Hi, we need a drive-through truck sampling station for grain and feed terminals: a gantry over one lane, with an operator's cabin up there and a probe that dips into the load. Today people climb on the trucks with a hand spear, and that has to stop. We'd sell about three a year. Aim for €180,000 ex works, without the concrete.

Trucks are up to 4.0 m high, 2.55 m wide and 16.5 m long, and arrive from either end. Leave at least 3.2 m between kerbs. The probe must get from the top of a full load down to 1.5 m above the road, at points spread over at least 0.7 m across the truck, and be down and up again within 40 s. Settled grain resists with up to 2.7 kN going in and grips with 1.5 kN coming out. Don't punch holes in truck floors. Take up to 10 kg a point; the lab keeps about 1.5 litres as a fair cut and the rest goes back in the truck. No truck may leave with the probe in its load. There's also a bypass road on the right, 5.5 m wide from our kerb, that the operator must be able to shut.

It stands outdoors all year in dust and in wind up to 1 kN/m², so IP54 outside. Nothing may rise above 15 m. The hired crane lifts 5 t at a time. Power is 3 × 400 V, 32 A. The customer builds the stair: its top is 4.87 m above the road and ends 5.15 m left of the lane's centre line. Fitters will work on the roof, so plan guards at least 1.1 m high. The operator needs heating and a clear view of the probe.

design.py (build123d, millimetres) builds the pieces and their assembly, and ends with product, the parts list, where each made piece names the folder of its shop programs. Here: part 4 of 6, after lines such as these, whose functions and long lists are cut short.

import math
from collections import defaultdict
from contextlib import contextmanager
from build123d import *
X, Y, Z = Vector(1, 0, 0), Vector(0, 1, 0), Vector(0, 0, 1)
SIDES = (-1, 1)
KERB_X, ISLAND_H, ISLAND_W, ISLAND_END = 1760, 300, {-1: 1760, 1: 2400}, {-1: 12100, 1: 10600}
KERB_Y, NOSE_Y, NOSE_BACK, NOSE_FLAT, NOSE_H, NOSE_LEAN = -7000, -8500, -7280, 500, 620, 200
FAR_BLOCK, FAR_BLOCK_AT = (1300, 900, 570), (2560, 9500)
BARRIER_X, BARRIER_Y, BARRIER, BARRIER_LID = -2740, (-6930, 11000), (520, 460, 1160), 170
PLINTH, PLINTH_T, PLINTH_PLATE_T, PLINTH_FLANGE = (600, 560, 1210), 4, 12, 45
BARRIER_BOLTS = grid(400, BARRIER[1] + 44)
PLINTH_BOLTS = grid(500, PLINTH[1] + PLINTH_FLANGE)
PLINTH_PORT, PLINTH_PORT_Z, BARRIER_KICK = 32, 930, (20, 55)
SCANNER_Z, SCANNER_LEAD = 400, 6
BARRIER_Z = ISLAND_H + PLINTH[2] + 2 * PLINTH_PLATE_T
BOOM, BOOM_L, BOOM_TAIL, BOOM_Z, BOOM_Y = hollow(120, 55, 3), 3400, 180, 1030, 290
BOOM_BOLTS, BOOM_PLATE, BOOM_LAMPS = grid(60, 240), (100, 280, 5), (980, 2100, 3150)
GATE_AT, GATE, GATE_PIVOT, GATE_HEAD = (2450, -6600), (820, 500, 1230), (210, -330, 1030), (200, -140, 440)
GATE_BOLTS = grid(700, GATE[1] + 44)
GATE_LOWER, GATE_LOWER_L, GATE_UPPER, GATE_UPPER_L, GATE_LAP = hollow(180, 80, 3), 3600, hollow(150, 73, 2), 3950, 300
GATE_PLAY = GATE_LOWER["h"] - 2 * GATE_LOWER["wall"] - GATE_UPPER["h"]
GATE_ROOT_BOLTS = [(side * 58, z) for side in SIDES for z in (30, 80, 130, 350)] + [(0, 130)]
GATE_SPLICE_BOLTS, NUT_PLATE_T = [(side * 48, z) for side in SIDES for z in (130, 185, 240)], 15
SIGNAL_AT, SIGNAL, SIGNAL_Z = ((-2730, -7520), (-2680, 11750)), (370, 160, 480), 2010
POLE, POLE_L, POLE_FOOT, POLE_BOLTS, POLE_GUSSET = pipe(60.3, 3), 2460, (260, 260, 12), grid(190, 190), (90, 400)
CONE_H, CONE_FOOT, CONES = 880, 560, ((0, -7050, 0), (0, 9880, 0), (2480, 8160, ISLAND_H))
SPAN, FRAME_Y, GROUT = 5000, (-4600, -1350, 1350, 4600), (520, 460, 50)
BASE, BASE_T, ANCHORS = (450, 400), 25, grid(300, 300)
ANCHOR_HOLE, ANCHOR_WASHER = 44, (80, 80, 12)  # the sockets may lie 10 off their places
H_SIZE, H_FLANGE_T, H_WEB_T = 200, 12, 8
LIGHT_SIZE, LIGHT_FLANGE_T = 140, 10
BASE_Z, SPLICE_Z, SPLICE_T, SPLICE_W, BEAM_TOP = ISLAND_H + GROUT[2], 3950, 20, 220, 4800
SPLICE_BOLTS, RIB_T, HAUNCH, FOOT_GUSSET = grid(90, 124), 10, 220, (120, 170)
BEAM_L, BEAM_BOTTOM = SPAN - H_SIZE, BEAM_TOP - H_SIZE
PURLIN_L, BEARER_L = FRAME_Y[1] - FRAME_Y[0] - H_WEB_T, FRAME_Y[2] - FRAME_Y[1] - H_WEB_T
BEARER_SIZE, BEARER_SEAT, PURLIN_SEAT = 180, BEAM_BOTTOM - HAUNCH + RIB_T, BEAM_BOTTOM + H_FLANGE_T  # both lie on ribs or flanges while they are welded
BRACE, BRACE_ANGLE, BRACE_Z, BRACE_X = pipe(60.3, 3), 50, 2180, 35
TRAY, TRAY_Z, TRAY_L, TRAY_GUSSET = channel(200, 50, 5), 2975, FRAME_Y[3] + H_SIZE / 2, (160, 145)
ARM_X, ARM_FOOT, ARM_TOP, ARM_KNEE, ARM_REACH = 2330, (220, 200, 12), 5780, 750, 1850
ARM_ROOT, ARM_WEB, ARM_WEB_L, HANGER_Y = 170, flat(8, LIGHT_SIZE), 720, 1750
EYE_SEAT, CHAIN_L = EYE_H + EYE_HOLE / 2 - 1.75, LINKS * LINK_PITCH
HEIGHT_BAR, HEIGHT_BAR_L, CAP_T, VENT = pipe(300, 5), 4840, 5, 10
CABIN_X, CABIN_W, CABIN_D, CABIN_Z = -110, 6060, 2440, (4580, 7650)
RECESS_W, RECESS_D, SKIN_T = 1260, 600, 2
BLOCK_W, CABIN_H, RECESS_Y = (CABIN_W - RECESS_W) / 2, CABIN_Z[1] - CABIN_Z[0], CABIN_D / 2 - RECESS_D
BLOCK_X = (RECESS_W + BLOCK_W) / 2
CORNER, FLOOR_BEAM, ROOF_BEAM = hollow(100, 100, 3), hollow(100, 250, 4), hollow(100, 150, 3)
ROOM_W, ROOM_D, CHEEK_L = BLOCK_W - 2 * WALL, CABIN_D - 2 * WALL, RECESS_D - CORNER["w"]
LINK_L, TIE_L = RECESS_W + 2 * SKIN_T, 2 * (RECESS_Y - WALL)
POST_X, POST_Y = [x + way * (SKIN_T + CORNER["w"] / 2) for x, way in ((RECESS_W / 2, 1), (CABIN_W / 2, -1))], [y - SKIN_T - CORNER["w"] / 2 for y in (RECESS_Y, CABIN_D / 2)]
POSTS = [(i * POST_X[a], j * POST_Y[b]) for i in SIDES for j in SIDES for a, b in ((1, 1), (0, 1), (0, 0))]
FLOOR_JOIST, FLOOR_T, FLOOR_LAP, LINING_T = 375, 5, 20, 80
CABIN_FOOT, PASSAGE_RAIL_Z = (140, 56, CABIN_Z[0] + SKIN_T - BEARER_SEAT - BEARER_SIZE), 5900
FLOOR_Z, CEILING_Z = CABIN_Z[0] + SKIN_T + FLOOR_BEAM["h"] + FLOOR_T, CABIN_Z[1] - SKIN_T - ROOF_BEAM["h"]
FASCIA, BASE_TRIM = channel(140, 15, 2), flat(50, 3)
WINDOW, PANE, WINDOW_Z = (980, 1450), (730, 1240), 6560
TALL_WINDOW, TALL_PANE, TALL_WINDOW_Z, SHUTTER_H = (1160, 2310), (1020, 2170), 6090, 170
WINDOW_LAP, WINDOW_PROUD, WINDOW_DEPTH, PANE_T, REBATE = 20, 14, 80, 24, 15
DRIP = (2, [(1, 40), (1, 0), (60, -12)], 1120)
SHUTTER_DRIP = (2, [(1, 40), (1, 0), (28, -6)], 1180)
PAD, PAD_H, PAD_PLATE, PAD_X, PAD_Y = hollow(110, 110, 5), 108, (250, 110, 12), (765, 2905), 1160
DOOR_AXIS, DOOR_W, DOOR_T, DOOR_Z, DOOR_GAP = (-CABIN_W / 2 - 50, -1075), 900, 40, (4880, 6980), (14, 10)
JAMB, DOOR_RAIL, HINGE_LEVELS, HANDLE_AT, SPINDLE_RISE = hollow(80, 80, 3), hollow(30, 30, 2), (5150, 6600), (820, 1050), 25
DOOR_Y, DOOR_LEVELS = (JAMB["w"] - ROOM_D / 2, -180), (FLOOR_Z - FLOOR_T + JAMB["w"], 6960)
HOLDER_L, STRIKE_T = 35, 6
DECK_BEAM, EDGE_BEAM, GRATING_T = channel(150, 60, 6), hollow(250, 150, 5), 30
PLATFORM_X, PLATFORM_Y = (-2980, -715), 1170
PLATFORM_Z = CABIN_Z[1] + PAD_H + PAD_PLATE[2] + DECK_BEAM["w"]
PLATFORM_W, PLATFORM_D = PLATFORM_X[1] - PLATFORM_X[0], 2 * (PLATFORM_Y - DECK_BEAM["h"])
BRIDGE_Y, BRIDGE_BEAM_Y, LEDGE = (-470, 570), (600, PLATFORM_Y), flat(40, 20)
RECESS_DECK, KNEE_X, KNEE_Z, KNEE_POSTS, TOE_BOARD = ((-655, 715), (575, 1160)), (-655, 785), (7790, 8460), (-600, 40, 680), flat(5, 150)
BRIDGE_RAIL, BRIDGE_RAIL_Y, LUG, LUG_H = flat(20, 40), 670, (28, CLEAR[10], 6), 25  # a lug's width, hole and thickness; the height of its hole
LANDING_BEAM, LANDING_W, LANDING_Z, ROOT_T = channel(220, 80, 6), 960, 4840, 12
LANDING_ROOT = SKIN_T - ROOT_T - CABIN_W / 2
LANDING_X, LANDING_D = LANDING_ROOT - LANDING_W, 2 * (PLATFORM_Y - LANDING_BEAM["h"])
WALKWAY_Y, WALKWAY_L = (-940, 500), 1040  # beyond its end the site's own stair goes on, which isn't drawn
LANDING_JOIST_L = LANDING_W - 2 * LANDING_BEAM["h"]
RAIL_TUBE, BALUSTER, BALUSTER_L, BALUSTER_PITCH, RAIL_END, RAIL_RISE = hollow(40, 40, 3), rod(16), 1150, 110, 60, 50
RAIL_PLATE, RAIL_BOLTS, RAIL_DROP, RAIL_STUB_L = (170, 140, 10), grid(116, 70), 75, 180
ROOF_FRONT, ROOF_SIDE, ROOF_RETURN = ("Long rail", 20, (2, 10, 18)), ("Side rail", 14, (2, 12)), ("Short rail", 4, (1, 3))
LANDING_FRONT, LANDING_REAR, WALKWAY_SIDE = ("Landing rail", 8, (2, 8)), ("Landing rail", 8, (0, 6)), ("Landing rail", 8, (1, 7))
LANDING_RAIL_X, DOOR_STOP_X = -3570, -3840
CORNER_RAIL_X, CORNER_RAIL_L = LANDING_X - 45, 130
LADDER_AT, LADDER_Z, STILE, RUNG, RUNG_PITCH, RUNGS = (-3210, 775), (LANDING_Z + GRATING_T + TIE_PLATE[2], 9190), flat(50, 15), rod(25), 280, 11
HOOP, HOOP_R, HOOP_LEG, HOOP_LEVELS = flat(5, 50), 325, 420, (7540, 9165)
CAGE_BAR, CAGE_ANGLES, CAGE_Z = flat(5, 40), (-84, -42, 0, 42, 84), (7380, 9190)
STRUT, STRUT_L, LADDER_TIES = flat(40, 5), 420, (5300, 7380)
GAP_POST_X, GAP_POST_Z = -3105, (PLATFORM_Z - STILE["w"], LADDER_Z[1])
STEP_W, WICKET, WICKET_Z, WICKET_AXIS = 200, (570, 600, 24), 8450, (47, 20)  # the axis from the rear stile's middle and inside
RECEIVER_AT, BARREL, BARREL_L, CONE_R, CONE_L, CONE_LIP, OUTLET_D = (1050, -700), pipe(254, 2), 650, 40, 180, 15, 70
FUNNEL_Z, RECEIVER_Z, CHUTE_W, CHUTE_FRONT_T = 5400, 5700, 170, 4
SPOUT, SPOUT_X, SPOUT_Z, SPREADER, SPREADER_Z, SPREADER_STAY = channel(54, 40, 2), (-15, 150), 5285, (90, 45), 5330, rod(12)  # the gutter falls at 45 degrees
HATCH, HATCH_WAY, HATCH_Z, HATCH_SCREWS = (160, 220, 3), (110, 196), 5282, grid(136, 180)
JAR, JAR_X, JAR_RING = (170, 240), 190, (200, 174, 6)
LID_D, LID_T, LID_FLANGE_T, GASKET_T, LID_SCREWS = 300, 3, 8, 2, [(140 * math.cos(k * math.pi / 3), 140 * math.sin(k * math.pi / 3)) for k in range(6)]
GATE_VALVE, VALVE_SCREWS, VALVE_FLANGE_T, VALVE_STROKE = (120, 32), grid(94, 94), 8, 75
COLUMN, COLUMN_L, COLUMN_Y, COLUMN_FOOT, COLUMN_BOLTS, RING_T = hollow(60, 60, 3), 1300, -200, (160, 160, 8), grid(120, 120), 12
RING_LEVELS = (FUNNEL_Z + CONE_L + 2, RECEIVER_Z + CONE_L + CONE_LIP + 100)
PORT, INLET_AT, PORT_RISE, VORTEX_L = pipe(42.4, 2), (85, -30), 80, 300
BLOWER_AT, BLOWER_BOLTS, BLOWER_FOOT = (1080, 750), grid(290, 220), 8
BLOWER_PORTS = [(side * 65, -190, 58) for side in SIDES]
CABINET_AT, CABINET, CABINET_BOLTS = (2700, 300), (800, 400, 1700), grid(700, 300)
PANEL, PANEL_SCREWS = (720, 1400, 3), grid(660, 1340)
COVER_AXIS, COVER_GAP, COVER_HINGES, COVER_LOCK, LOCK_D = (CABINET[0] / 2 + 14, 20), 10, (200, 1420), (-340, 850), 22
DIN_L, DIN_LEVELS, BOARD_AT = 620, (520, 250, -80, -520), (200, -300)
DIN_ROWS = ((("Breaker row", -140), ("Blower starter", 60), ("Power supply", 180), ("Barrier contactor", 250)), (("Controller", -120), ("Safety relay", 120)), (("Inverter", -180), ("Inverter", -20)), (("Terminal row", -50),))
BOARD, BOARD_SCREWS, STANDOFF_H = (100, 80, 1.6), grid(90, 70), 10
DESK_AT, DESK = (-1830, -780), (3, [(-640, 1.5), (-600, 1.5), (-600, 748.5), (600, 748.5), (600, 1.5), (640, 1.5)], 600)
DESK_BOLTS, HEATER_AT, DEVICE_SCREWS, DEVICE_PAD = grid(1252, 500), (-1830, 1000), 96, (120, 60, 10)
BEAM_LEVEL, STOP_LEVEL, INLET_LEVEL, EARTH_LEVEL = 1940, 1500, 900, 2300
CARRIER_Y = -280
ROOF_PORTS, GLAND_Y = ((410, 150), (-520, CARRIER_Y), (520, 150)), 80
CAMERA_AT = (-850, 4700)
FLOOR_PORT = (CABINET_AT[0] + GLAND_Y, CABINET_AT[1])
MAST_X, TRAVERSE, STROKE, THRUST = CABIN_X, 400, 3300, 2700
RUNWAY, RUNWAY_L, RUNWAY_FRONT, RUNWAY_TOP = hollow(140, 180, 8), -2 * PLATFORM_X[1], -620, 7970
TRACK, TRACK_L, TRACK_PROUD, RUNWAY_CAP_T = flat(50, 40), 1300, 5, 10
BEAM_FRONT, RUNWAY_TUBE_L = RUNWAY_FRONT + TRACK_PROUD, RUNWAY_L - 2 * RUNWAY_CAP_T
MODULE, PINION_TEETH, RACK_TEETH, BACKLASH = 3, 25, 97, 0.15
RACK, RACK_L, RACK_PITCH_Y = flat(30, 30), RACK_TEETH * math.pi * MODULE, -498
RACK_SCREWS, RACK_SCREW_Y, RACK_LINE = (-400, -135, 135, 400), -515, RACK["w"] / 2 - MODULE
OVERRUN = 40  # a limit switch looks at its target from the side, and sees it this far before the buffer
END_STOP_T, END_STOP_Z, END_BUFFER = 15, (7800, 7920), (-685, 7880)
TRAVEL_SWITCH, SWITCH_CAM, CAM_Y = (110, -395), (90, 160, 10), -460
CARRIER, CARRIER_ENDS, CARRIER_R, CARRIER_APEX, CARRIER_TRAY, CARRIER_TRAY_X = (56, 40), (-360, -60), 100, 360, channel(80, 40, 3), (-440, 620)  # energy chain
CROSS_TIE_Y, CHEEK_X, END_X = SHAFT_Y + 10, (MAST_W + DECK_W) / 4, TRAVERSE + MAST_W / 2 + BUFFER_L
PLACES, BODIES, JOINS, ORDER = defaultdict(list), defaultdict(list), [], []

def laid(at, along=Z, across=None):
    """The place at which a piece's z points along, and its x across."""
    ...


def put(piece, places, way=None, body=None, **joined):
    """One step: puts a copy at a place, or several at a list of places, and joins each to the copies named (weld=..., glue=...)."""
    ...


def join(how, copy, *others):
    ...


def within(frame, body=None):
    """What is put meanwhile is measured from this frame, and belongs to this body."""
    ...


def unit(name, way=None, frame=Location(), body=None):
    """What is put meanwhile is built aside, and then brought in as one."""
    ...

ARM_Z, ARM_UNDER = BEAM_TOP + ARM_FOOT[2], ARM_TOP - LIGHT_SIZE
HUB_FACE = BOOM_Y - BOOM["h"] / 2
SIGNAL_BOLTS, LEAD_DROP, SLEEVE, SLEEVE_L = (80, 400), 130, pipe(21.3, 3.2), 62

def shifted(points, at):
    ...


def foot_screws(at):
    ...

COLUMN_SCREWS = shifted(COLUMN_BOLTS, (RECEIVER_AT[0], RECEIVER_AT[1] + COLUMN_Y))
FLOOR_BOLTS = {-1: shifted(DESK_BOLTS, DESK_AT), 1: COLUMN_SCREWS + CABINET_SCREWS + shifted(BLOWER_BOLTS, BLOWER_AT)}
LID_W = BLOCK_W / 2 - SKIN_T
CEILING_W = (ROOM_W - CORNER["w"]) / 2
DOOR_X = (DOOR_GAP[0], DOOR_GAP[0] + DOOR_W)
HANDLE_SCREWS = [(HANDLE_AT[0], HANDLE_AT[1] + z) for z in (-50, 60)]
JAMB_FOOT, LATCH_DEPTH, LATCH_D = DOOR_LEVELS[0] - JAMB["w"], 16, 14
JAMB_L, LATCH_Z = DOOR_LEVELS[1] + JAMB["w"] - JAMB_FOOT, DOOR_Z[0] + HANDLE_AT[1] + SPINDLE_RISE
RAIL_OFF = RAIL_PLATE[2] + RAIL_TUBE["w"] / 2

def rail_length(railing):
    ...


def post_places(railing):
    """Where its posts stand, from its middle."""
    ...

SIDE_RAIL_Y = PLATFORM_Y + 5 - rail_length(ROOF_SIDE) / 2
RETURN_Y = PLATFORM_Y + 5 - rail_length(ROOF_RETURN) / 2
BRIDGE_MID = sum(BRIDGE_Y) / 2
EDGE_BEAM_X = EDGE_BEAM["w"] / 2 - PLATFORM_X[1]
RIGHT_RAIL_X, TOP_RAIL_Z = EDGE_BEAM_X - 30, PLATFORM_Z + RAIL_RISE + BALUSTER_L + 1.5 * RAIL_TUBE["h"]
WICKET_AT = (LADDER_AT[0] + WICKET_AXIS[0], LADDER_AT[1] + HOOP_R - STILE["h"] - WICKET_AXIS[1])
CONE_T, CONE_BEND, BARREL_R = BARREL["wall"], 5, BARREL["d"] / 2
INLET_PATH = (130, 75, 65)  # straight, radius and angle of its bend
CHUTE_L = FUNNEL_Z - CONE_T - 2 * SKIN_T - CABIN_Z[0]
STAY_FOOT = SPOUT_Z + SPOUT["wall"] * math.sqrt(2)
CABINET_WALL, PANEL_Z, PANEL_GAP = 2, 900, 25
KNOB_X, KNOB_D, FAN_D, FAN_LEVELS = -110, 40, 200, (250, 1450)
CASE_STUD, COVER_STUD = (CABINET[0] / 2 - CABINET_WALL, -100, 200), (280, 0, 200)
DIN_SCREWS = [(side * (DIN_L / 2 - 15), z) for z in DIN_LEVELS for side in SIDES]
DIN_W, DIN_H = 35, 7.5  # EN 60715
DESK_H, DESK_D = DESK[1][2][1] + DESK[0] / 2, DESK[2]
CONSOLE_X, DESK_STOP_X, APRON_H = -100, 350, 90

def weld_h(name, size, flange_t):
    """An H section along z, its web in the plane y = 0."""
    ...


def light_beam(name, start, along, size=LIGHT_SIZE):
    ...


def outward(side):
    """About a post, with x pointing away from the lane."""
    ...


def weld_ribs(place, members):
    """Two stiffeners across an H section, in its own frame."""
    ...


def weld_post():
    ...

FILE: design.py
def weld_head():
    """The cross beam with a stub of post and a haunch at each end. Gives the webs that the long beams meet, from left to right."""
    with within(laid((-BEAM_L / 2, 0, BEAM_TOP - H_SIZE / 2), X, Z)):
        beam = weld_h("Beam", H_SIZE, H_FLANGE_T)
        for x in (HAUNCH, BEAM_L - HAUNCH):
            weld_ribs(Pos(Z=x - RIB_T / 2), beam)
    webs = []
    for side in SIDES:
        with within(outward(side)):
            with unit("stub", X * 300):
                with within(Pos(Z=SPLICE_Z + SPLICE_T)):
                    stub = weld_h("Stub", H_SIZE, H_FLANGE_T)
                put("Splice plate", Pos(Z=SPLICE_Z), -Z * 100, weld=stub)
                for z in (BEARER_SEAT, PURLIN_SEAT):
                    weld_ribs(Pos(Z=z - RIB_T), stub)
                put("Post cap", laid((-H_SIZE / 2, 0, BEAM_TOP - H_FLANGE_T / 2), X, Z), Z * 100, weld=[*stub, beam[2]])
            join("weld", stub[1], *beam[:2])
            web = put("Haunch web", laid((-H_SIZE / 2, H_WEB_T / 2, BEAM_BOTTOM), -Y, -X), Y * 300, weld=[stub[1], beam[1]])
            put("Haunch flange", laid((-H_SIZE / 2, 0, BEAM_BOTTOM - HAUNCH), Z - X, Z + X), (-X - Z) * 200, weld=[web, stub[1], beam[1]])
            webs.append(stub[0])
    return [webs[0], beam[0], webs[1]], beam[2]


def raise_frame(y, way):
    with unit("frame", way, Pos(0, y, 0)):
        with unit("head"):
            webs, top = weld_head()
        posts = []
        for side in SIDES:
            with unit("post", -Z * 100, outward(side)):
                posts.append(weld_post())
        for row in SIDES:
            spots = [(side * SPAN / 2 + x, y) for side in SIDES for x, y in SPLICE_BOLTS if y * row > 0]
            put("Splice bolt", [Pos(*spot, SPLICE_Z + SPLICE_T) for spot in spots], [Z * 100, Y * row * 200])
            put("Splice nut", [laid((*spot, SPLICE_Z - SPLICE_T), -Z) for spot in spots], [-Z * 50, Y * row * 200])
    for side, post in zip(SIDES, posts):
        spots = shifted(ANCHORS, (side * SPAN / 2, y))
        put("Anchor washer", [Pos(*spot, BASE_Z + BASE_T) for spot in spots], Z * 300, weld=post[3])
        put("Anchor bolt", [Pos(*spot, BASE_Z + BASE_T + ANCHOR_WASHER[2]) for spot in spots], Z * 300)
    return {"webs": webs, "top": top, "posts": posts}


def weld_arm(top):
    """A cranked arm on an end frame, with y pointing away from the portal."""
    with unit("arm", Z * 200):
        foot = put("Arm foot", Pos(Z=BEAM_TOP))
        web = put("Arm web", laid((0, ARM_ROOT / 2 - 30, ARM_Z), Y + Z, Z - Y), Z * 100, weld=foot)
        jib = light_beam("Jib", (0, ARM_KNEE, ARM_TOP - LIGHT_SIZE / 2), Y)
        for side in SIDES:
            put("Arm cheek", laid((side * (LIGHT_SIZE + RIB_T) / 2 - RIB_T / 2, 0, 0), X), X * side * 100, weld=[foot, web, *jib[1:]])
        eye = put("Chain eye", laid((RIB_T / 2, HANGER_Y, ARM_UNDER), -X, Y), -Z * 100, weld=jib[1])
    join("weld", foot, top)
    return eye

def hang_height_bar(top):
    eyes = []
    for side in SIDES:
        with within(Pos(side * ARM_X, 0, 0)):
            eyes.append(weld_arm(top))
    crown = ARM_UNDER - 2 * EYE_SEAT - CHAIN_L
    with unit("height bar", Y * 500, Pos(0, HANGER_Y, crown - HEIGHT_BAR["d"] / 2)):
        tube = put("Height bar", laid((-HEIGHT_BAR_L / 2, 0, 0), X))
        for side in SIDES:
            put("Bar cap", laid((side * HEIGHT_BAR_L / 2, 0, 0), X * side, Y * side), X * side * 100, weld=tube)
        lower = put("Chain eye", [laid((side * ARM_X, RIB_T / 2, HEIGHT_BAR["d"] / 2), -Y) for side in SIDES], Z * 100, weld=tube)
    for side, pair in zip(SIDES, zip(eyes, lower)):
        put("Hanger chain", Pos(side * ARM_X, HANGER_Y, ARM_UNDER - EYE_SEAT), "opened", linked=pair)


def build_portal():
    """The frames are raised and anchored bay by bay, and the long beams are laid on their seats and welded in between them."""
    islands = [put("Left island", Pos()), put("Right island", Pos(), X * 1000)]
    frames = {1: raise_frame(FRAME_Y[1], Z * 500)}
    bearers = [light_beam("Bearer", (side * SPAN / 2, -BEARER_L / 2, BEARER_SEAT + BEARER_SIZE / 2), Y, BEARER_SIZE) for side in SIDES]
    slope, braces = math.radians(BRACE_ANGLE), []
    for side in SIDES:
        for hand in SIDES:
            start = (side * SPAN / 2 + hand * BRACE_X, -hand * BEARER_L / 2, BRACE_Z - BEARER_L / 2 * math.tan(slope))
            along, across = Vector(0, hand * math.cos(slope), math.sin(slope)), Vector(0, -hand * math.sin(slope), math.cos(slope))
            braces.append((side, put("Side brace", laid(start, along, across), Y * 3000)))
    frames[2] = raise_frame(FRAME_Y[2], [Y * 300, Z * 5000])
    for frame in frames.values():
        for members, web in zip(bearers, frame["webs"][::2]):
            join("weld", web, *members)
        for side, brace in braces:
            join("weld", brace, frame["posts"][side > 0][0])
    for inner, outer, way in ((1, 0, -Y), (2, 3, Y)):
        purlins = [light_beam("Purlin", (x, FRAME_Y[inner] + way.Y * H_WEB_T / 2, PURLIN_SEAT + LIGHT_SIZE / 2), way) for x in (-SPAN / 2, 0, SPAN / 2)]
        frames[outer] = raise_frame(FRAME_Y[outer], [way * 300, Z * 5000])
        for k in (inner, outer):
            for members, web in zip(purlins, frames[k]["webs"]):
                join("weld", web, members[0])
    for half, way in (((0, 1), -Y), ((2, 3), Y)):
        flanges = [frames[k]["posts"][1][2] for k in half]
        tray = put("Side tray", laid(((SPAN + H_SIZE + TRAY["w"]) / 2, 0, TRAY_Z), way, X * way.Y), X * 300, weld=flanges)
        for k, flange in zip(half, flanges):
            put("Tray gusset", laid(((SPAN + H_SIZE) / 2, FRAME_Y[k] + RIB_T / 2, TRAY_Z), -Y), X * 300, weld=[tray, flange])
    for k, turn in ((0, 180), (3, 0)):
        with within(Pos(0, FRAME_Y[k], 0) * Rot(Z=turn)):
            hang_height_bar(frames[k]["top"])
    return islands, frames, [members[2] for members in bearers]


def fit_device(piece, place, seat=None, travel=150):
    """A button, sensor or panel on its two screws; with a seat, on a pad that is welded there."""
    with within(place):
        if seat:
            put("Device pad", Pos(), Z * travel, weld=seat)
        z = DEVICE_PAD[2] if seat else 0
        put(piece, Pos(Z=z), Z * travel)
        put("Cover screw" if seat else "Anchor screw", [Pos(x, y, z + 4) for x, y in foot_screws((0, 0))], Z * travel)


def build_lane(islands, frames):
    """Guards, barriers, signals, and what is fixed to the posts."""
    put("Left nose", Pos(), Z * 1000, rests=islands[0])
    put("Right nose", Pos(), Z * 1000, rests=islands[1])
    for side, name in zip(SIDES, islands):
        put("Guard block", Pos(side * FAR_BLOCK_AT[0], FAR_BLOCK_AT[1], ISLAND_H), Z * 1000, rests=name)
        post = frames[2]["posts"][side > 0]
        fit_device("Stop button", laid((side * SPAN / 2, FRAME_Y[2] + H_WEB_T / 2, STOP_LEVEL), Y), post[0], 300)
        fit_device("Light barrier", laid((side * BEAM_L / 2, FRAME_Y[2], BEAM_LEVEL), -X * side), post[1], 300)
    fit_device("Mains inlet", laid((SPAN / 2, FRAME_Y[2] + H_WEB_T / 2, INLET_LEVEL), Y), frames[2]["posts"][1][0], 300)
    put("Earth stud", laid((SPAN / 2, FRAME_Y[2] + H_WEB_T / 2, EARTH_LEVEL), Y), Y * 300, weld=frames[2]["posts"][1][0])
    for y, body in zip(BARRIER_Y, ("entry boom", "exit boom")):
        with within(Pos(BARRIER_X, y, 0)):
            with unit("plinth", Z * 500):
                foot = put("Plinth foot", Pos(Z=ISLAND_H))
                halves = [put("Plinth half", Pos(Z=ISLAND_H + PLINTH_PLATE_T) * Rot(Z=90 - 90 * side), Y * side * 400, weld=foot) for side in SIDES]
                join("weld", *halves)
                put("Plinth top", Pos(Z=BARRIER_Z - PLINTH_PLATE_T), Z * 100, weld=halves)
                for side, half in zip(SIDES, halves):
                    put("Plinth grommet", laid((0, side * (PLINTH[1] / 2 - PLINTH_T), ISLAND_H + PLINTH_PLATE_T + PLINTH_PORT_Z), Y * side), Y * side * 100, snap=half)
                fit_device("Boom scanner", laid((0, PLINTH[1] / 2, ISLAND_H + SCANNER_Z), Y), halves[1])
            put("Plinth bolt", [Pos(*spot, ISLAND_H + PLINTH_PLATE_T) for spot in PLINTH_BOLTS], Z * 1500)
            put("Barrier drive", Pos(Z=BARRIER_Z), Z * 500)
            put("Barrier hub", laid((0, HUB_FACE, BARRIER_Z + BOOM_Z), Y, Z), "with", body)
            put("Frame bolt", [Pos(*spot, BARRIER_Z + 10) for spot in BARRIER_BOLTS], Z * 900)
            boom = put("Boom", laid((-BOOM_TAIL, BOOM_Y, BARRIER_Z + BOOM_Z), X, Z), Y * 100, body)
            put("Boom plate", laid((0, HUB_FACE + BOOM["wall"], BARRIER_Z + BOOM_Z), Y, Z), -X * 400, body)
            put("Frame bolt", [laid((x, HUB_FACE + BOOM["wall"] + BOOM_PLATE[2], BARRIER_Z + BOOM_Z + z), Y) for z, x in BOOM_BOLTS], Y * 150, body)
            for x, way in ((-BOOM_TAIL, -X), (BOOM_L - BOOM_TAIL, X)):
                put("Boom plug", laid((x, BOOM_Y, BARRIER_Z + BOOM_Z), way, Z), way * 50, body, press=boom)
            put("Boom lamp", [Pos(x, BOOM_Y, BARRIER_Z + BOOM_Z + BOOM["w"] / 2) for x in BOOM_LAMPS], Z * 100, body, glue=boom)
    with within(Pos(*GATE_AT, ISLAND_H)):
        put("Gate drive", Pos(), Z * 500)
        put("Gate head", Pos(*GATE_PIVOT), "with", "gate boom")
        put("Plinth bolt", [Pos(*spot, 10) for spot in GATE_BOLTS], [Z * 100, X * 1000])
        fit_device("Boom scanner", laid((GATE[0] / 2, 0, SCANNER_Z), X))
        with within(Pos(*GATE_PIVOT) * Pos(0, GATE_PLAY / 2, GATE_HEAD[2]), "gate boom"):
            face, lap = GATE_LOWER["h"] / 2, GATE_LOWER_L - GATE_LAP
            put("Gate boom", Pos(), Z * 600)
            put("Gate bolt", [laid((x, -face, z), -Y) for x, z in GATE_ROOT_BOLTS], -Y * 100)
            with unit("gate tip", Z * 600, Pos(0, -GATE_PLAY / 2, lap)):
                tip = put("Gate tip", Pos())
                put("Nut plate", laid((0, GATE_UPPER["wall"] + NUT_PLATE_T - GATE_UPPER["h"] / 2, 0), -Y), -Z * 400, glue=tip)
                put("Gate plug", Pos(Z=GATE_UPPER_L), Z * 50, press=tip)
            put("Gate bolt", [laid((x, -face, lap + z), -Y) for x, z in GATE_SPLICE_BOLTS], -Y * 150)
    # The lane is driven both ways. Each signal stands beyond its boom, and looks at the driver who waits under the lance.
    for at, looks in zip(SIGNAL_AT, (1, -1)):
        with within(Pos(*at, ISLAND_H + NOSE_H + POLE_FOOT[2])):
            with unit("signal", Z * 300):
                foot = put("Pole foot", Pos(Z=-POLE_FOOT[2]))
                pole = put("Signal pole", Pos(), Z * 100, weld=foot)
                for side in SIDES:
                    put("Pole gusset", laid((side * POLE["d"] / 2, side * H_WEB_T / 2, 0), -Y * side, X * side), X * side * 200, weld=[foot, pole])
                put("Pole sleeve", [laid((0, -SLEEVE_L / 2, SIGNAL_Z + z), Y) for z in SIGNAL_BOLTS], Y * 100, weld=pole)
                put("Signal", laid((0, 0, SIGNAL_Z + (1 - looks) * SIGNAL[2] / 2), Z * looks), -Y * looks * 300)
                put("Pole plug", Pos(Z=POLE_L), Z * 50, press=pole)
                put("Signal bolt", [laid((0, looks * SLEEVE_L / 2, SIGNAL_Z + z), Y * looks) for z in SIGNAL_BOLTS], Y * looks * 200)
            put("Plinth bolt", [Pos(*spot) for spot in POLE_BOLTS], Z * 300)
    cones = put("Traffic cone", [Pos(*at) for at in CONES], Z * 1000)
    join("rests", cones[2], islands[1])
    return cones[:2]


# ---------------------------------------------------------------- building the cabin

def plug_rail(rail, ends, y, z):
    """Shuts both ends of a rail that lies along x."""
    for side, x in zip(SIDES, ends):
        put("Rail plug", laid((x, y, z), X * side), X * side * 50, press=rail)


def weld_beams(at, level, section, z, way, joists=()):
    """The beams of the floor or of the roof, between the posts."""
    (xi, xo), (yi, yo) = POST_X, POST_Y

    def beam(piece, a, b, ends=None):
        along = (Vector(*b) - Vector(*a)).normalized()
        return put(f"{level} {piece}", laid(Vector(*a, z + section["h"] / 2) + along * CORNER["w"] / 2, along, Z.cross(along)), way * 400, weld=ends or at[a] + at[b])
    for i in SIDES:
        at[level, "fronts", i] = [beam("front beam", (i * xi, j * yo), (i * xo, j * yo)) for j in SIDES]
        at[level, "end", i] = [beam("joist", (i * xo, -yo), (i * xo, yo))]
        at[level, "joists", i] = [beam("joist", (i * BLOCK_X + x, -yo), (i * BLOCK_X + x, yo), at[level, "fronts", i]) for x in joists]
        at[level, "cheeks", i] = [beam("cheek beam", (i * xi, j * yi), (i * xi, j * yo)) for j in SIDES]
        at[level, "tie", i] = [beam("tie", (i * xi, -yi), (i * xi, yi))]
    at[level, "links"] = [beam("link beam", (-xi, j * yi), (xi, j * yi)) for j in SIDES]


def lay_floors(at):
    for i, piece in zip(SIDES, ("Left floor", "Right floor")):
        with unit("floor", Z * 3000, Pos(Z=FLOOR_Z - FLOOR_T)):
            floor = put(piece, Pos(), weld=[name for part in ("fronts", "end", "joists", "cheeks", "tie") for name in at["Floor", part, i]])
            put("Floor pad", [laid((*spot, 0), -Z) for spot in FLOOR_BOLTS[i]], -Z * 50, weld=floor)
            if i < 0:
                put("Backing pad", laid((*HEATER_AT, 0), -Z), -Z * 50, weld=floor)
        at["floors"].append(floor)
    put("Middle floor", Pos(Z=FLOOR_Z - FLOOR_T), Z * 3000, weld=at["Floor", "tie", -1] + at["Floor", "tie", 1] + at["Floor", "links"] + at["floors"])


def weld_cabin_frame():
    """Gives the members by where they lie, for the skins."""
    (xi, xo), (yi, yo), low = POST_X, POST_Y, CABIN_Z[0] + SKIN_T
    at = defaultdict(list, {spot: [name] for spot, name in zip(POSTS, put("Corner post", [Pos(*spot, low) for spot in POSTS]))})
    weld_beams(at, "Floor", FLOOR_BEAM, low, -Z, (-FLOOR_JOIST, FLOOR_JOIST))
    lay_floors(at)
    weld_beams(at, "Roof", ROOF_BEAM, CEILING_Z, Z)
    for i in SIDES:
        for j, front in zip(SIDES, at["Floor", "fronts", i]):
            at["feet", i].append(put("Cabin foot", laid((i * SPAN / 2 - CABIN_X, j * (CABIN_D / 2 - SKIN_T - CABIN_FOOT[1] / 2), low), -Z), -Z * 100, weld=front))
    for j in SIDES:
        half, y = xi + RAIL_TUBE["w"] / 2, j * (TIE_L - RAIL_TUBE["w"]) / 2
        rail = put("Passage rail", laid((-half, y, PASSAGE_RAIL_Z), X), -Y * j * 100, weld=at[-xi, j * yi] + at[xi, j * yi])
        plug_rail(rail, (-half, half), y, PASSAGE_RAIL_Z)
    x, sill = SKIN_T + JAMB["w"] / 2 - CABIN_W / 2, at["Floor", "end", -1]
    jambs = [put(piece, Pos(x, y + side * JAMB["h"] / 2, JAMB_FOOT), -X * 200, weld=sill) for piece, y, side in zip(("Hinge jamb", "Lock jamb"), DOOR_Y, SIDES)]
    join("weld", jambs[0], *at[-xo, -yo])
    at["doorway"] = jambs + put("Door header", [laid((x, DOOR_Y[0], z + side * JAMB["h"] / 2), Y) for z, side in zip(DOOR_LEVELS, SIDES)], -X * 200, weld=jambs)
    put("Strike plate", Pos(SKIN_T + LATCH_DEPTH - CABIN_W / 2, DOOR_Y[1], LATCH_Z), -Y * 50, weld=jambs[1])
    at["root"] = [put("Root plate", laid((LANDING_ROOT, 0, 0), X), -X * 100, weld=sill + at[-xo, -yo] + at[-xo, yo])]
    return at


def facing(x, y, normal):
    """On a wall's outer face: z looks outward, and y up."""
    return laid((x, y, 0), normal, Z.cross(normal))


def weld_soffits(at):
    low, inner = CABIN_Z[0], []
    for i, pieces in zip(SIDES, (("Left soffit", "Left soffit"), ("Right soffit", "Port soffit"))):
        places = [Pos(side * LID_W / 2 - BLOCK_X if i < 0 else 0, 0, low) for side in (1, -1)]
        inner.append(put(pieces[0], places[0], -Z * 100, weld=at["Floor", "fronts", i] + at["Floor", "tie", i]))
        at["soffit", i] = [put(pieces[1], places[1], -Z * 100, weld=at["Floor", "fronts", i] + at["Floor", "end", i] + inner[-1:])]
    put("Middle soffit", Pos(Z=low), -Z * 100, weld=at["Floor", "links"] + inner)


def roof_zone(x):
    """Which of the five roof sheets lies over x, from -2 to 2."""
    return int(math.copysign((abs(x) > RECESS_W / 4) + (abs(x) > BLOCK_X), x))


def weld_walls(at):
    """Gives the walls as (kind, frame, names of the sheets)."""
    both = lambda *part: [at[level, *part] for level in ("Floor", "Roof")]
    halves = lambda kind, half, beams: [(f"{kind} wall", Pos(Z=-SKIN_T), (0, half), beams), (f"{kind} wall", Rot(Y=180), (0, -half), beams)]
    whole = lambda kind, half, beams: [(f"{kind} wall", Pos(Z=-SKIN_T), (-half, half), beams)]
    end, door_beams = CABIN_D / 2 - SKIN_T, at["root"] + at["Roof", "end", -1]
    walls = [("Recess", facing(0, j * RECESS_Y, Y * j), whole("Recess", LINK_L / 2, [links[j > 0] for links in both("links")])) for j in SIDES]
    walls += [("Cheek", facing(i * RECESS_W / 2, j * (RECESS_Y + (RECESS_D - SKIN_T) / 2), -X * i),
               whole("Cheek", (RECESS_D - SKIN_T) / 2, [cheeks[j > 0] for cheeks in both("cheeks", i)] + at[i * POST_X[0], j * POST_Y[1]])) for i in SIDES for j in SIDES]
    walls += [("Door", facing(-CABIN_W / 2, 0, -X) * Rot(Y=180) * Pos(Z=SKIN_T),
               [("Door wall", Pos(Z=-SKIN_T), (0, -end), door_beams + at["doorway"]), ("Ladder wall", Pos(Z=-SKIN_T), (0, end), door_beams)]),
              ("End", facing(CABIN_W / 2, 0, X), halves("End", end, [ends[0] for ends in both("end", 1)]))]
    walls += [("Front", facing(i * BLOCK_X, j * CABIN_D / 2, Y * j), halves("Front", BLOCK_W / 2, [fronts[j > 0] for fronts in both("fronts", i)])) for i in SIDES for j in SIDES]
    skins, seams = [], defaultdict(list)
    for kind, frame, sheets in walls:
        skins.append((kind, frame, []))
        for piece, place, span, beams in sheets:
            edges = [(frame * Pos(x, 0, 0)).position for x in span]
            post = at[min(POSTS, key=lambda spot: (Vector(*spot) - edges[1]).length)] if len(sheets) > 1 else []
            with within(frame):
                name = put(piece, place, Z * (-300 if kind == "Door" else 300), weld=beams + post)
            skins[-1][2].append(name)
            at["under roof", roof_zone((edges[0].X + edges[1].X) / 2)].append(name)
            for spot in edges:
                seams[round(spot.X, -1), round(spot.Y, -1)].append(name)
    for pair in seams.values():
        join("weld", *pair)
    return skins


def trim_walls(skins):
    for kind, frame, names in skins:
        if kind == "Door":
            kind, frame = "End", facing(-CABIN_W / 2, 0, -X)
            put("Drip edge", frame * laid(((DRIP[2] - sum(DOOR_Y)) / 2, DOOR_Z[1] + 30, 0), -X, Z), -X * 300, weld=names[0])
        with within(frame):
            if kind != "Cheek":
                length = {"Recess": RECESS_W, "End": CABIN_D, "Front": BLOCK_W + FASCIA["h"]}[kind]
                middle = math.copysign(FASCIA["h"] / 2, frame.position.X * frame.position.Y) if kind == "Front" else 0
                put(f"{kind} fascia", laid((-middle - length / 2, CABIN_Z[1] - FASCIA["w"] / 2, FASCIA["h"]), X, -Y), Y * 300, weld=names)
            if kind in ("Front", "Recess"):
                piece, fold, z = ("Drip edge", DRIP, WINDOW_Z + WINDOW[1] / 2 + 18) if kind == "Front" else ("Shutter drip", SHUTTER_DRIP, TALL_WINDOW_Z + TALL_WINDOW[1] / 2 + SHUTTER_H + 10)
                put(piece, laid((fold[2] / 2, z, 0), -X, Z), Z * 800, weld=names)
            if kind == "Front":
                put("Base trim", laid((-BLOCK_W / 2, CABIN_Z[0] + BASE_TRIM["w"] / 2, BASE_TRIM["h"] / 2), X), Z * 100, weld=names)


def build_receiver(floor):
    """The cyclone with its gate, over a funnel and the divider, on one column."""
    with within(Pos(*RECEIVER_AT, 0)):
        put("Jar ring", Pos(JAR_X, 0, FLOOR_Z), Z * 3000, weld=floor)
        with unit("receiver", Z * 3300):
            foot = put("Column foot", Pos(0, COLUMN_Y, FLOOR_Z))
            column = put("Column", Pos(0, COLUMN_Y, FLOOR_Z + COLUMN_FOOT[2]), Z * 100, weld=foot)
            with unit("divider", Y * 400):
                chute = put("Return chute", Pos(Z=CABIN_Z[0]))
                front = put("Chute front", laid((CHUTE_W / 2 - CHUTE_FRONT_T, 0, 0), X), X * 100, weld=chute)
                lid = put("Chute lid", Pos(Z=CABIN_Z[0] + CHUTE_L), Z * 100, weld=[chute, front])
                funnel = put("Cone", Pos(Z=FUNNEL_Z), Z * 100, weld=lid)
                join("weld", put("Support ring", Pos(Z=RING_LEVELS[0]), Z * 100, weld=funnel), column)
                with unit("hatch", X * 300):
                    hatch, slope = put("Chute hatch", laid((CHUTE_W / 2, 0, 0), X)), (X - Z).normalized()
                    spout = put("Sample spout", laid((SPOUT_X[0], 0, SPOUT_Z - SPOUT_X[0]), slope, Y), slope * 300, weld=hatch)
                    stay = put("Spreader stay", Pos(Z=STAY_FOOT), Z * 100, weld=spout)
                    put("Spreader", Pos(Z=SPREADER_Z), Z * 100, weld=stay)
                put("Guard screw", [laid((CHUTE_W / 2 + HATCH[2], y, HATCH_Z + z), X) for y, z in HATCH_SCREWS], X * 100)
            with unit("cyclone", Y * 400):
                cone = put("Cone", Pos(Z=RECEIVER_Z))
                put("Valve flange", Pos(Z=RECEIVER_Z - CONE_T - VALVE_FLANGE_T), -Z * 100, weld=cone)
                top = RECEIVER_Z + CONE_L + CONE_LIP + BARREL_L
                barrel = put("Barrel", Pos(Z=top - BARREL_L), Z * 100, weld=cone)
                join("weld", put("Support ring", Pos(Z=RING_LEVELS[1]), Z * 700, weld=barrel), column)
                put("Lid flange", Pos(Z=top), Z * 100, weld=barrel)
                put("Lid gasket", Pos(Z=top + LID_FLANGE_T), Z * 100)
                with unit("lid", Z * 400, Pos(Z=top + LID_FLANGE_T + GASKET_T)):
                    lid = put("Barrel lid", Pos())
                    inlet = put("Inlet tube", Pos(*INLET_AT, PORT_RISE - INLET_PATH[0]), -Z * 300, weld=lid)
                    outlet = put("Vortex tube", Pos(Z=PORT_RISE - VORTEX_L), Z * 400, weld=lid)
                    for spot, tube in ((INLET_AT, inlet), ((0, 0), outlet)):
                        put("Hose cuff", Pos(*spot, PORT_RISE), Z * 100, clamp=tube)
                put("Cover screw", [Pos(*spot, top + LID_FLANGE_T + GASKET_T + LID_T) for spot in LID_SCREWS], Z * 200)
                seat = RECEIVER_Z - CONE_T - VALVE_FLANGE_T
                put("Valve body", Pos(Z=seat), -Z * 100)
                put("Valve blade", Pos(Z=seat - GATE_VALVE[1] / 2 - 2), "with", "valve blade")
                put("Rack screw", [laid((*spot, seat - GATE_VALVE[1]), -Z) for spot in VALVE_SCREWS], -Z * 100)
            fit_device("Stop button", laid((COLUMN["w"] / 2, COLUMN_Y, FLOOR_Z + COLUMN_L - 100), X, Z), column)
            put("Column plug", Pos(0, COLUMN_Y, FLOOR_Z + COLUMN_FOOT[2] + COLUMN_L), Z * 50, press=column)
        put("Sample jar", Pos(JAR_X, 0, FLOOR_Z), [Z * 20, X * 300, Z * 3000], rests=floor)
    for side in SIDES:
        put("Floor bolt", [Pos(x, y, FLOOR_Z + COLUMN_FOOT[2]) for x, y in COLUMN_SCREWS if (x - RECEIVER_AT[0]) * side > 0], [Z * 40, X * side * 200, Z * 3000])


def build_cabinet():
    with unit("cabinet", Z * 3000, Pos(*CABINET_AT, FLOOR_Z) * Rot(Z=-90)):
        enclosure = put("Enclosure", Pos())
        with unit("panel", Z * 600, laid((0, CABINET[1] / 2 - PANEL_GAP - PANEL[2], PANEL_Z), -Y)):
            panel = put("Mounting panel", Pos(Z=-PANEL[2]))
            put("Standoff", [Pos(*spot, -PANEL[2]) for spot in shifted(BOARD_SCREWS, BOARD_AT)], -Z * 50, press=panel)
            rails = put("Din rail", [Pos(0, z, 0) for z in DIN_LEVELS], Z * 50)
            put("Cover screw", [Pos(*spot, 1) for spot in DIN_SCREWS], Z * 50)
            put("Panel nut", [laid((*spot, -PANEL[2]), -Z) for spot in DIN_SCREWS], -Z * 50)
            for rail, z, row in zip(rails, DIN_LEVELS, DIN_ROWS):
                for piece, x in row:
                    put(piece, Pos(x, z, DIN_H), Z * 100, snap=rail)
            put("Brake board", Pos(*BOARD_AT, STANDOFF_H - PANEL[2]), Z * 100)
            put("Board screw", [Pos(*spot, STANDOFF_H - PANEL[2] + BOARD[2]) for spot in shifted(BOARD_SCREWS, BOARD_AT)], Z * 100)
        put("Panel screw", [laid((x, CABINET[1] / 2 - PANEL_GAP - PANEL[2], PANEL_Z + z), -Y) for x, z in PANEL_SCREWS], -Y * 600)
        for piece, side, z in zip(("Filter fan", "Outlet filter"), SIDES, FAN_LEVELS):
            put(piece, laid((side * CABINET[0] / 2, 0, z), X * side), X * side * 100, snap=enclosure)
        put("Grommet", Pos(0, GLAND_Y, CABINET[2] - CABINET_WALL), Z * 100, snap=enclosure)
    with within(Pos(*CABINET_AT, FLOOR_Z) * Rot(Z=-90)):
        put("Floor bolt", [Pos(*spot, 8) for spot in CABINET_BOLTS], [Z * 60, -Y * 600, Z * 3000])
        with unit("cover", [-Y * 100, Z * 3000], Pos(0, -CABINET[1] / 2, 0), "cabinet door"):
            cover = put("Cabinet cover", Pos(Z=COVER_GAP))
            put("Earth stud", laid(COVER_STUD, Y), Y * 100, weld=cover)
            put("Cover knuckle", [Pos(*COVER_AXIS, z) for z in COVER_HINGES], X * 50, weld=cover)
            put("Cover pin", [Pos(*COVER_AXIS, z) for z in COVER_HINGES], "with", "frame", weld=enclosure)
            lock = laid((COVER_LOCK[0], -SKIN_T, COVER_LOCK[1]), -Y)
            put("Lock housing", lock, Y * 50, weld=cover)
            put("Lock cam", lock, "with", "cabinet lock")


def furnish_cabin(at, skins):
    """Linings, windows and equipment go in before the roof is on. Gives the cheeks of the front recess."""
    for kind, frame, names in skins:
        with within(frame):
            if kind != "Recess":
                inward = Z if kind == "Door" else -Z
                x = math.copysign(CORNER["w"] / 2 + SKIN_T / 2, frame.position.X * frame.position.Y) if kind == "Cheek" else 0
                put(f"{kind} lining", Pos(x, 0, 0 if kind == "Door" else -SKIN_T - LINING_T), [inward * 150, Y * 3000], glue=names)
            if kind in ("Front", "Recess"):
                with unit("window", Z * 800, Pos(0, WINDOW_Z if kind == "Front" else TALL_WINDOW_Z, 0)):
                    casing = put("Window frame" if kind == "Front" else "Tall frame", Pos(), glue=names)
                    put("Window pane" if kind == "Front" else "Tall pane", Pos(Z=-REBATE - PANE_T), -Z * 200, glue=casing)
    cheeks = [names[0] for kind, frame, names in skins if kind == "Cheek" and frame.position.Y < 0]
    fit_device("Camera", laid((RECESS_W / 2, *CAMERA_AT), -X), cheeks[1])
    build_receiver(at["floors"][1])
    build_cabinet()
    with unit("blower", Z * 3000, Pos(*BLOWER_AT, FLOOR_Z)):
        blower = put("Blower", Pos())
        put("Hose cuff", [laid(port, -Y) for port in BLOWER_PORTS], -Y * 100, clamp=blower)
    put("Floor bolt", [Pos(*spot, FLOOR_Z + BLOWER_FOOT) for spot in shifted(BLOWER_BOLTS, BLOWER_AT)], Z * 3000)
    with unit("desk", Z * 3000, Pos(*DESK_AT, FLOOR_Z)):
        desk = put("Desk", laid((0, DESK_D / 2, 0), -Y))
        put("Backing pad", [laid((x, 0, DESK_H - DESK[0]), -Z) for x in (CONSOLE_X, DESK_STOP_X)], -Z * 800, weld=desk)
        put("Desk apron", [laid((0, side * DESK_D / 2, 0), -Y * side, X * side) for side in SIDES], -Z * 800, weld=desk)
        fit_device("Console", Pos(CONSOLE_X, 0, DESK_H))
        fit_device("Stop button", Pos(DESK_STOP_X, 0, DESK_H))
    put("Floor bolt", [Pos(*spot, FLOOR_Z + DESK[0]) for spot in shifted(DESK_BOLTS, DESK_AT)], Z * 3000)
    put("Heater", Pos(*HEATER_AT, FLOOR_Z), Z * 3000)
    put("Anchor screw", [Pos(*spot, FLOOR_Z + 4) for spot in foot_screws(HEATER_AT)], [Z * 40, -Y * 300, Z * 3000])
    return cheeks


def roof_cabin(at):
    top, pads, inner = CABIN_Z[1], {}, []
    for i in SIDES:
        fronts, sheets = at["Roof", "fronts", i], []
        joist = put("Roof joist", laid((i * BLOCK_X, -ROOM_D / 2, CEILING_Z + ROOF_BEAM["h"] / 2), Y, -X), Z * 400, weld=fronts)
        for zone, x, out, beams in zip((1, 2), PAD_X, (-i, i), (at["Roof", "tie", i] + at["Roof", "cheeks", i], at["Roof", "end", i])):
            with unit("roof", Z * 200, Pos(i * BLOCK_X, 0, top - SKIN_T)):
                roof = put("Block roof", Pos(out * LID_W / 2, 0, 0))
                put("Ceiling lining", Pos(out * (CEILING_W + CORNER["w"]) / 2, 0, -LINING_T), -Z * 100, glue=roof)
            join("weld", roof, joist, *fronts, *beams, *sheets, *at["under roof", i * zone])
            sheets.append(roof)
            for j in SIDES:
                with within(Pos(i * x, j * PAD_Y, top) * Rot(Z=90 + 90 * out)):
                    pad = put("Roof pad", Pos(), Z * 100, weld=roof)
                    pads[i * x, j] = put("Pad plate", Pos((PAD_PLATE[0] - PAD["w"]) / 2, 0, PAD_H), Z * 100, weld=pad)
        inner.append(sheets[0])
    middle = put("Middle roof", Pos(Z=top - SKIN_T), Z * 100, weld=at["Roof", "links"] + inner + at["under roof", 0])
    put("Hose grommet", [Pos(*port, top - SKIN_T) for port in ROOF_PORTS[::2]], Z * 100, snap=middle)
    put("Cable entry", Pos(*ROOF_PORTS[1], top - SKIN_T), Z * 100, snap=middle)
    put("Grommet", laid((*FLOOR_PORT, CABIN_Z[0] + SKIN_T), -Z), -Z * 100, snap=at["soffit", 1])
    return pads


def weld_railing(railing, feet=False, lugs=(), corner=None):
    """A panel about its middle, on the edge of a deck at y = 0 and z = 0; the deck lies toward +y.

    lugs: the place along the top rail of each lug for a bridge rail, and +1 if it looks outward. corner: the place of a short return. Gives the bottom rail and the feet."""
    piece, spaces, posts = railing
    y, low, length = 0 if feet else -RAIL_OFF, RAIL_RISE + RAIL_TUBE["h"], rail_length(railing)
    rail = lambda z: laid((-length / 2, y, z), X)
    bottom = put(piece, rail(low - RAIL_TUBE["h"] / 2))
    bars = put("Baluster", [Pos((k - spaces / 2) * BALUSTER_PITCH, y, low) for k in range(spaces + 1) if k not in posts], Z * 100, weld=bottom)
    bars += put("Rail post", [Pos(x, y, low) for x in post_places(railing)], Z * 100, weld=bottom)
    top = put(piece, rail(low + BALUSTER_L + RAIL_TUBE["h"] / 2), Z * 100, weld=bars)
    if feet:
        stubs = put("Rail foot", [Pos(x, 0, 0) for x in post_places(railing)], -Z * 100, weld=bottom)
    else:
        stubs = put("Rail stub", [Pos(x, y, RAIL_RISE - RAIL_STUB_L) for x in post_places(railing)], -Z * 100, weld=bottom)
        plates = put("Rail plate", [laid((x, 0, -RAIL_DROP), -Y) for x in post_places(railing)], Y * 100)
        JOINS.extend([stub, name, "weld"] for stub, name in zip(stubs, plates))
    for x, way in lugs:
        put("Rail lug", laid((x - way * LUG[2] / 2, y - way * RAIL_TUBE["w"] / 2, TOP_RAIL_Z - PLATFORM_Z), X * way, Z), -Y * way * 100, weld=top)
    levels = (low - RAIL_TUBE["h"] / 2, low + BALUSTER_L + RAIL_TUBE["h"] / 2)
    if corner:
        root = y + RAIL_TUBE["w"] / 2
        returns = [put("Corner rail", laid((corner, root, z), Y), Y * 100, weld=tube) for z, tube in zip(levels, (bottom, top))]
        put("Baluster", Pos(corner, root + CORNER_RAIL_L / 2, low), Y * 200, weld=returns)
        for z, tube in zip(levels, returns):
            put("Rail plug", laid((corner, root + CORNER_RAIL_L, z), Y), Y * 50, press=tube)
    for side in SIDES:
        plugs = put("Rail plug", [laid((side * length / 2, y, z), X * side) for z in levels], X * side * 50)
        JOINS.extend([name, tube, "press"] for name, tube in zip(plugs, (bottom, top)))
    return bottom, stubs


def edge(x, y, z, outward_way):
    """On the edge of a deck, with -y looking outward."""
    return laid((x, y, z), Z, Z.cross(outward_way))


def bolt_railing(railing, frame, lugs=(), corner=None):
    with within(frame):
        with unit("railing", Z * 1500):
            bottom, _ = weld_railing(railing, lugs=lugs, corner=corner)
        for post in post_places(railing):
            spots = shifted(RAIL_BOLTS, (post, -RAIL_DROP))
            put("Railing bolt", [laid((x, -RAIL_PLATE[2], z), -Y) for x, z in spots], -Y * 300)
            put("Railing nut", [laid((x, DECK_BEAM["wall"], z), Y) for x, z in spots], [Y * 120, *([-X * math.copysign(150, post)] if post else []), Z * 1500])
    return bottom


def edge_beam(piece, section, length, frame, way, **joined):
    """A channel along an edge, its back outward."""
    with within(frame):
        return put(piece, laid((length / 2, 0, -section["w"] / 2), -X, Z), way, **joined)


def deck_bridge(beams, ledge, inner):
    """Gratings, the tray of the energy chain, and the guard at the rear edge."""
    z, (left, right), (front, rear) = PLATFORM_Z, *RECESS_DECK
    deck = put("Bridge grating", Pos(0, BRIDGE_MID, z), Z * 1500, weld=[ledge, beams[0], inner])
    put("Recess grating", Pos((left + right) / 2, (front + rear) / 2, z), [Z * 100, X * 100, Z * 1500], weld=beams)
    tray = put("Carrier tray", laid((CARRIER_TRAY_X[0], CARRIER_Y, z + GRATING_T), X), Z * 300, weld=deck)
    fit_device("Carrier end", Pos(CARRIER_ENDS[0], CARRIER_Y, z + GRATING_T + CARRIER_TRAY["wall"]), tray)
    y, rail_z = PLATFORM_Y + RAIL_TUBE["h"] / 2, KNEE_Z[1] + RAIL_TUBE["h"] / 2
    posts = put("Knee post", [Pos(x, y, KNEE_Z[0]) for x in KNEE_POSTS], Y * 100, weld=beams[1])
    plug_rail(put("Knee rail", laid((KNEE_X[0], y, rail_z), X), Y * 100, weld=posts), KNEE_X, y, rail_z)
    put("Toe board", laid((left, PLATFORM_Y - TOE_BOARD["w"] / 2, z + TOE_BOARD["h"] / 2), X), [-Y * 4, Z * 1500], weld=[beams[1], *posts])

def build_platform(pads):
    """Gives the runway and the beam at the ladder."""
    left, right = PLATFORM_X
    middle, z, x = (left + right) / 2, PLATFORM_Z, EDGE_BEAM_X
    fronts = [edge_beam("Platform front", DECK_BEAM, PLATFORM_W, edge(middle, j * PLATFORM_Y, z, Y * j), Z * 300, weld=[pads[-x, j] for x in PAD_X]) for j in SIDES]
    end = edge_beam("Platform end", DECK_BEAM, PLATFORM_D, edge(left, 0, z, -X), Z * 300, weld=fronts)
    inner = edge_beam("Platform inner", DECK_BEAM, PLATFORM_D, edge(right, 0, z, X), Z * 300, weld=fronts)
    joist = edge_beam("Platform joist", DECK_BEAM, PLATFORM_D, edge(middle - DECK_BEAM["h"] / 2, 0, z, -X), Z * 300, weld=fronts)
    with unit("edge beam", Z * 300):
        beam = put("Edge beam", laid((x, PLATFORM_Y - CAP_T, z - EDGE_BEAM["h"] / 2), -Y), weld=[pads[PAD_X[0], j] for j in SIDES])
        for j in SIDES:
            put("Edge cap", laid((x, j * (PLATFORM_Y - CAP_T), z - EDGE_BEAM["h"] / 2), Y * j, -X * j), Y * j * 100, weld=beam)
        put("Chain eye", laid((-right + 30, 0, z), X), Z * 100, weld=beam)  # for the fitter's harness
    runway, ledge = build_runway((inner, beam))
    beams = [edge_beam("Bridge beam", DECK_BEAM, RUNWAY_L, edge(0, y, z, Y), Z * 300, weld=[near, beam]) for y, near in zip(BRIDGE_BEAM_Y, (inner, fronts[1]))]
    for j in SIDES:
        bolt_railing(ROOF_RETURN, edge(right, j * RETURN_Y, z, X), [(j * (BRIDGE_RAIL_Y - RETURN_Y), 1)])
        bolt_railing(ROOF_FRONT, edge(middle, j * PLATFORM_Y, z, Y * j))
    bolt_railing(ROOF_SIDE, edge(left, -SIDE_RAIL_Y, z, -X))
    put("Roof grating", Pos(middle, 0, z) * Rot(Z=90), Z * 1500, weld=[end, joist, inner, *fronts])
    deck_bridge(beams, ledge, inner)
    with unit("railing", Z * 300, edge(RIGHT_RAIL_X, 0, z, X)):
        _, feet = weld_railing(ROOF_FRONT, feet=True, lugs=[(j * BRIDGE_RAIL_Y, -1) for j in SIDES])
    join("weld", beam, *feet)
    fit_device("Stop button", Pos(x + 70, 300, z) * Rot(Z=90), beam)
    return runway, end


def build_walkway(root):
    z, middle = LANDING_Z, LANDING_X + LANDING_W / 2
    with unit("walkway", -X * 500):
        fronts = [edge_beam(piece, LANDING_BEAM, LANDING_W, edge(middle, j * PLATFORM_Y, z, Y * j), -Y * 100) for j, piece in zip(SIDES, ("Landing front", "Landing rear"))]
        ledger = edge_beam("Landing ledger", LANDING_BEAM, LANDING_D, edge(LANDING_ROOT, 0, z, X), Z * 300, weld=fronts)
        outer = edge_beam("Landing outer", LANDING_BEAM, LANDING_D, edge(LANDING_X, 0, z, -X), Z * 300, weld=fronts)
        sides = [edge(LANDING_X - WALKWAY_L / 2, y, z, Y * j) for j, y in zip(SIDES, WALKWAY_Y)]
        beams = [edge_beam("Walkway beam", LANDING_BEAM, WALKWAY_L, frame, Z * 300, weld=outer) for frame in sides]
        edge_beam("Walkway end", LANDING_BEAM, WALKWAY_Y[1] - WALKWAY_Y[0] - 2 * LANDING_BEAM["h"], edge(LANDING_X - WALKWAY_L, sum(WALKWAY_Y) / 2, z, -X), Z * 300, weld=beams)
        joists = [edge_beam("Landing joist", LANDING_BEAM, LANDING_JOIST_L, edge(middle, y, z, Y * j), Z * 300, weld=[ledger, outer]) for j, y in zip(SIDES, WALKWAY_Y)]
        rail = bolt_railing(LANDING_FRONT, edge(LANDING_RAIL_X, -PLATFORM_Y, z, -Y), corner=CORNER_RAIL_X - LANDING_RAIL_X)
        bolt_railing(LANDING_REAR, edge(LANDING_RAIL_X, PLATFORM_Y, z, Y))
        bolt_railing(ROOF_RETURN, edge(LANDING_X, RETURN_Y, z, -X))
        for frame in sides:
            bolt_railing(WALKWAY_SIDE, frame)
        landing = put("Landing grating", Pos(middle, 0, z), Z * 1500, weld=fronts + joists)
        put("Walkway grating", Pos(LANDING_X - WALKWAY_L / 2, sum(WALKWAY_Y) / 2, z), Z * 1500, weld=beams)
        put("Door stop", laid((DOOR_STOP_X, -PLATFORM_Y - RAIL_PLATE[2], z + RAIL_RISE + RAIL_TUBE["h"] / 2), Y), [Y * 50, Z * 1500], weld=rail)
        stop = put("Door holder", laid((DOOR_STOP_X, DOOR_AXIS[1] + DOOR_GAP[1] - HOLDER_L, z + RAIL_RISE + RAIL_TUBE["h"] / 2), Y), [Y * 50, Z * 1500])
    join("weld", root, ledger, *fronts)
    return stop, landing


def build_ladder(wall, landing, platform):
    x, y = LADDER_AT
    centre, stile_y = x + STILE["w"] / 2 - HOOP_LEG, HOOP_R - STILE["h"] / 2
    with unit("ladder", [-X * 100, Z * 4500], Pos(0, y, 0)):
        rungs = put("Rung", [laid((x, STILE["h"] - HOOP_R, LANDING_Z + GRATING_T + (k + 1) * RUNG_PITCH), Y) for k in range(RUNGS)])
        stiles = [put("Stile", Pos(x, side * stile_y, LADDER_Z[0]), Y * side * 100, weld=rungs) for side in SIDES]
        hoops = put("Hoop", [Pos(centre, 0, z) for z in HOOP_LEVELS], -X * 200, weld=stiles)
        reach = math.sqrt(HOOP_R ** 2 - (CAGE_BAR["h"] / 2) ** 2) - CAGE_BAR["w"] / 2
        put("Cage bar", [Pos(centre, 0, CAGE_Z[0]) * Rot(Z=angle) * Pos(-reach, 0, 0) for angle in CAGE_ANGLES], Z * 2000, weld=hoops)
        ties = []
        for side, stile in zip(SIDES, stiles):
            start = Vector(x - STILE["w"] / 2, side * (HOOP_R - STRUT["h"] / 2), HOOP_LEVELS[1] + HOOP["h"] / 2 - STRUT_L / math.sqrt(2))
            put("Cage strut", laid(start, Z - X, Z + X), [-Y * side * 100, Z * 600], weld=[stile, hoops[1]])
            for z in LADDER_TIES:
                tie = put("Ladder tie", laid((x + STILE["w"] / 2, side * stile_y, z), X, Z), X * 100, weld=stile)
                put("Tie plate", laid((-CABIN_W / 2, side * stile_y, z), -X), X * 100, weld=[tie, wall])
            put("Tie plate", laid((x, side * stile_y, LADDER_Z[0]), -Z), -Z * 100, weld=[stile, landing])
            ties.append(put("Platform tie", laid((x + STILE["w"] / 2, side * stile_y, PLATFORM_Z - STILE["w"] / 2), X, Z), X * 100, weld=[stile, platform]))
        put("Step grating", Pos(PLATFORM_X[0] - STEP_W / 2, 0, PLATFORM_Z), X * 300, weld=ties)
        fit_device("Wicket switch", laid((x, STILE["h"] - HOOP_R, WICKET_Z + WICKET[1] / 2), Y, Z), stiles[0])
        pivot = Pos(WICKET_AT[0], WICKET_AT[1] - y, WICKET_Z) * Rot(Z=-90)
        put("Wicket hinge", pivot, X * 150, weld=stiles[1])
        put("Wicket leaf", pivot, "with", "wicket")
        for side, tie in zip(SIDES, ties):
            spot = (GAP_POST_X, side * (HOOP_R + RAIL_TUBE["w"] / 2))
            post = put("Gap post", Pos(*spot, GAP_POST_Z[0]), Y * side * 100, weld=tie)
            for z, way in zip(GAP_POST_Z, (-Z, Z)):
                put("Rail plug", laid((*spot, z), way), way * 50, press=post)


def hang_door(wall):
    with within(Pos(*DOOR_AXIS, 0) * Rot(Z=180)):
        with unit("door", [X * 100 - Y * 600, Z * 4500], body="door"):
            leaf = put("Door leaf", Pos(Z=DOOR_Z[0]))
            levels = (DOOR_Z[0] + DOOR_RAIL["h"] / 2, DOOR_Z[1] - DOOR_RAIL["h"] / 2)
            put("Door rail", [laid((DOOR_X[0] + 2 * SKIN_T, -DOOR_GAP[1] - SKIN_T - DOOR_RAIL["w"] / 2, z), X) for z in levels], -Y * 100, weld=leaf)
            put("Hinge knuckle", [Pos(Z=z) for z in HINGE_LEVELS], -X * 100, weld=leaf)
            put("Hinge pin", [Pos(Z=z) for z in HINGE_LEVELS], "with", "frame", weld=wall)
            put("Door handle", laid((HANDLE_AT[0], -DOOR_GAP[1], DOOR_Z[0] + HANDLE_AT[1]), Y, -X), Y * 100)
            put("Door lock", laid((HANDLE_AT[0], -DOOR_GAP[1] - SKIN_T, DOOR_Z[0] + HANDLE_AT[1]), -Y), -Y * 100)
            put("Anchor screw", [laid((x, -DOOR_GAP[1] - SKIN_T - 4, DOOR_Z[0] + z), -Y) for x, z in HANDLE_SCREWS], -Y * 150)
    return leaf


def build_cabin(bearers):
    """The cabin is craned in between the middle frames, in slings under its floor beams."""
    with within(Pos(CABIN_X, 0, 0)):
        with unit("cabin", Z * 3500):
            at = weld_cabin_frame()
            weld_soffits(at)
            skins = weld_walls(at)
            trim_walls(skins)
            cheeks = furnish_cabin(at, skins)
            pads = roof_cabin(at)
        for i, bearer in zip(SIDES, bearers):
            join("weld", bearer, *at["feet", i])
        door_wall, ladder_wall = next(names for kind, _, names in skins if kind == "Door")
        runway, platform = build_platform(pads)
        holder, landing = build_walkway(at["root"][0])
        build_ladder(ladder_wall, landing, platform)
        return {"runway": runway, "cheeks": cheeks, "wall": door_wall, "leaf": hang_door(door_wall), "holder": holder}


def build_runway(bearers):
    """The beam on which the trolley runs, with its caps and tracks. Gives the beam and its ledge."""
    y, z = BEAM_FRONT + RUNWAY["w"] / 2, RUNWAY_TOP - RUNWAY["h"] / 2
    with unit("runway", Z * 400):
        beam = put("Runway", laid((-RUNWAY_TUBE_L / 2, y, z), X))
        for side, bearer in zip(SIDES, bearers):
            put("Runway cap", laid((side * RUNWAY_TUBE_L / 2, y, z), X * side), X * side * 100, weld=[beam, bearer])
            put("Runway track", laid((-TRACK_L / 2, RUNWAY_FRONT + TRACK["w"] / 2, z + side * (RUNWAY["h"] + TRACK["h"]) / 2), X, Y * side), Z * side * 300, weld=beam)
        ledge = put("Bridge ledge", laid((-RUNWAY_TUBE_L / 2, y + (RUNWAY["w"] + LEDGE["w"]) / 2, PLATFORM_Z - LEDGE["h"] / 2), X), Y * 100, weld=beam)
    return beam, ledge


def fit_runway(beam):
    with within(Pos(MAST_X, 0, 0)):
        put("Rack", laid((-RACK_L / 2, RACK_PITCH_Y + MODULE - RACK["w"] / 2, RUNWAY_TOP + RACK["h"] / 2), X), Z * 1500)
        put("Rack screw", [Pos(x, RACK_SCREW_Y, RUNWAY_TOP + RACK["h"]) for x in RACK_SCREWS], Z * 1500)
        for side in SIDES:
            put("End stop", laid((side * (END_X + END_STOP_T / 2) - END_STOP_T / 2, 0, 0), X), [-X * side * 100, -Y * 20, Z * 1500], weld=beam)
            put("Travel buffer", laid((side * END_X, *END_BUFFER), -X * side), [-X * side * 60, Z * 1500])
            put("Switch cam", Pos(side * (TRAVERSE + TRAVEL_SWITCH[0] - OVERRUN + SWITCH_CAM[0] / 2), CAM_Y, RUNWAY_TOP), Z * 1500, weld=beam)


def fit_switch(face, way, seat, nut_way, piece="Proximity switch"):
    """A proximity switch that looks along way, screwed in from behind until its gap is right, and locked by a nut on the seat."""
    put(piece, laid(face, way), -way * 100)
    put("Switch nut", laid(seat, nut_way), nut_way * 60)
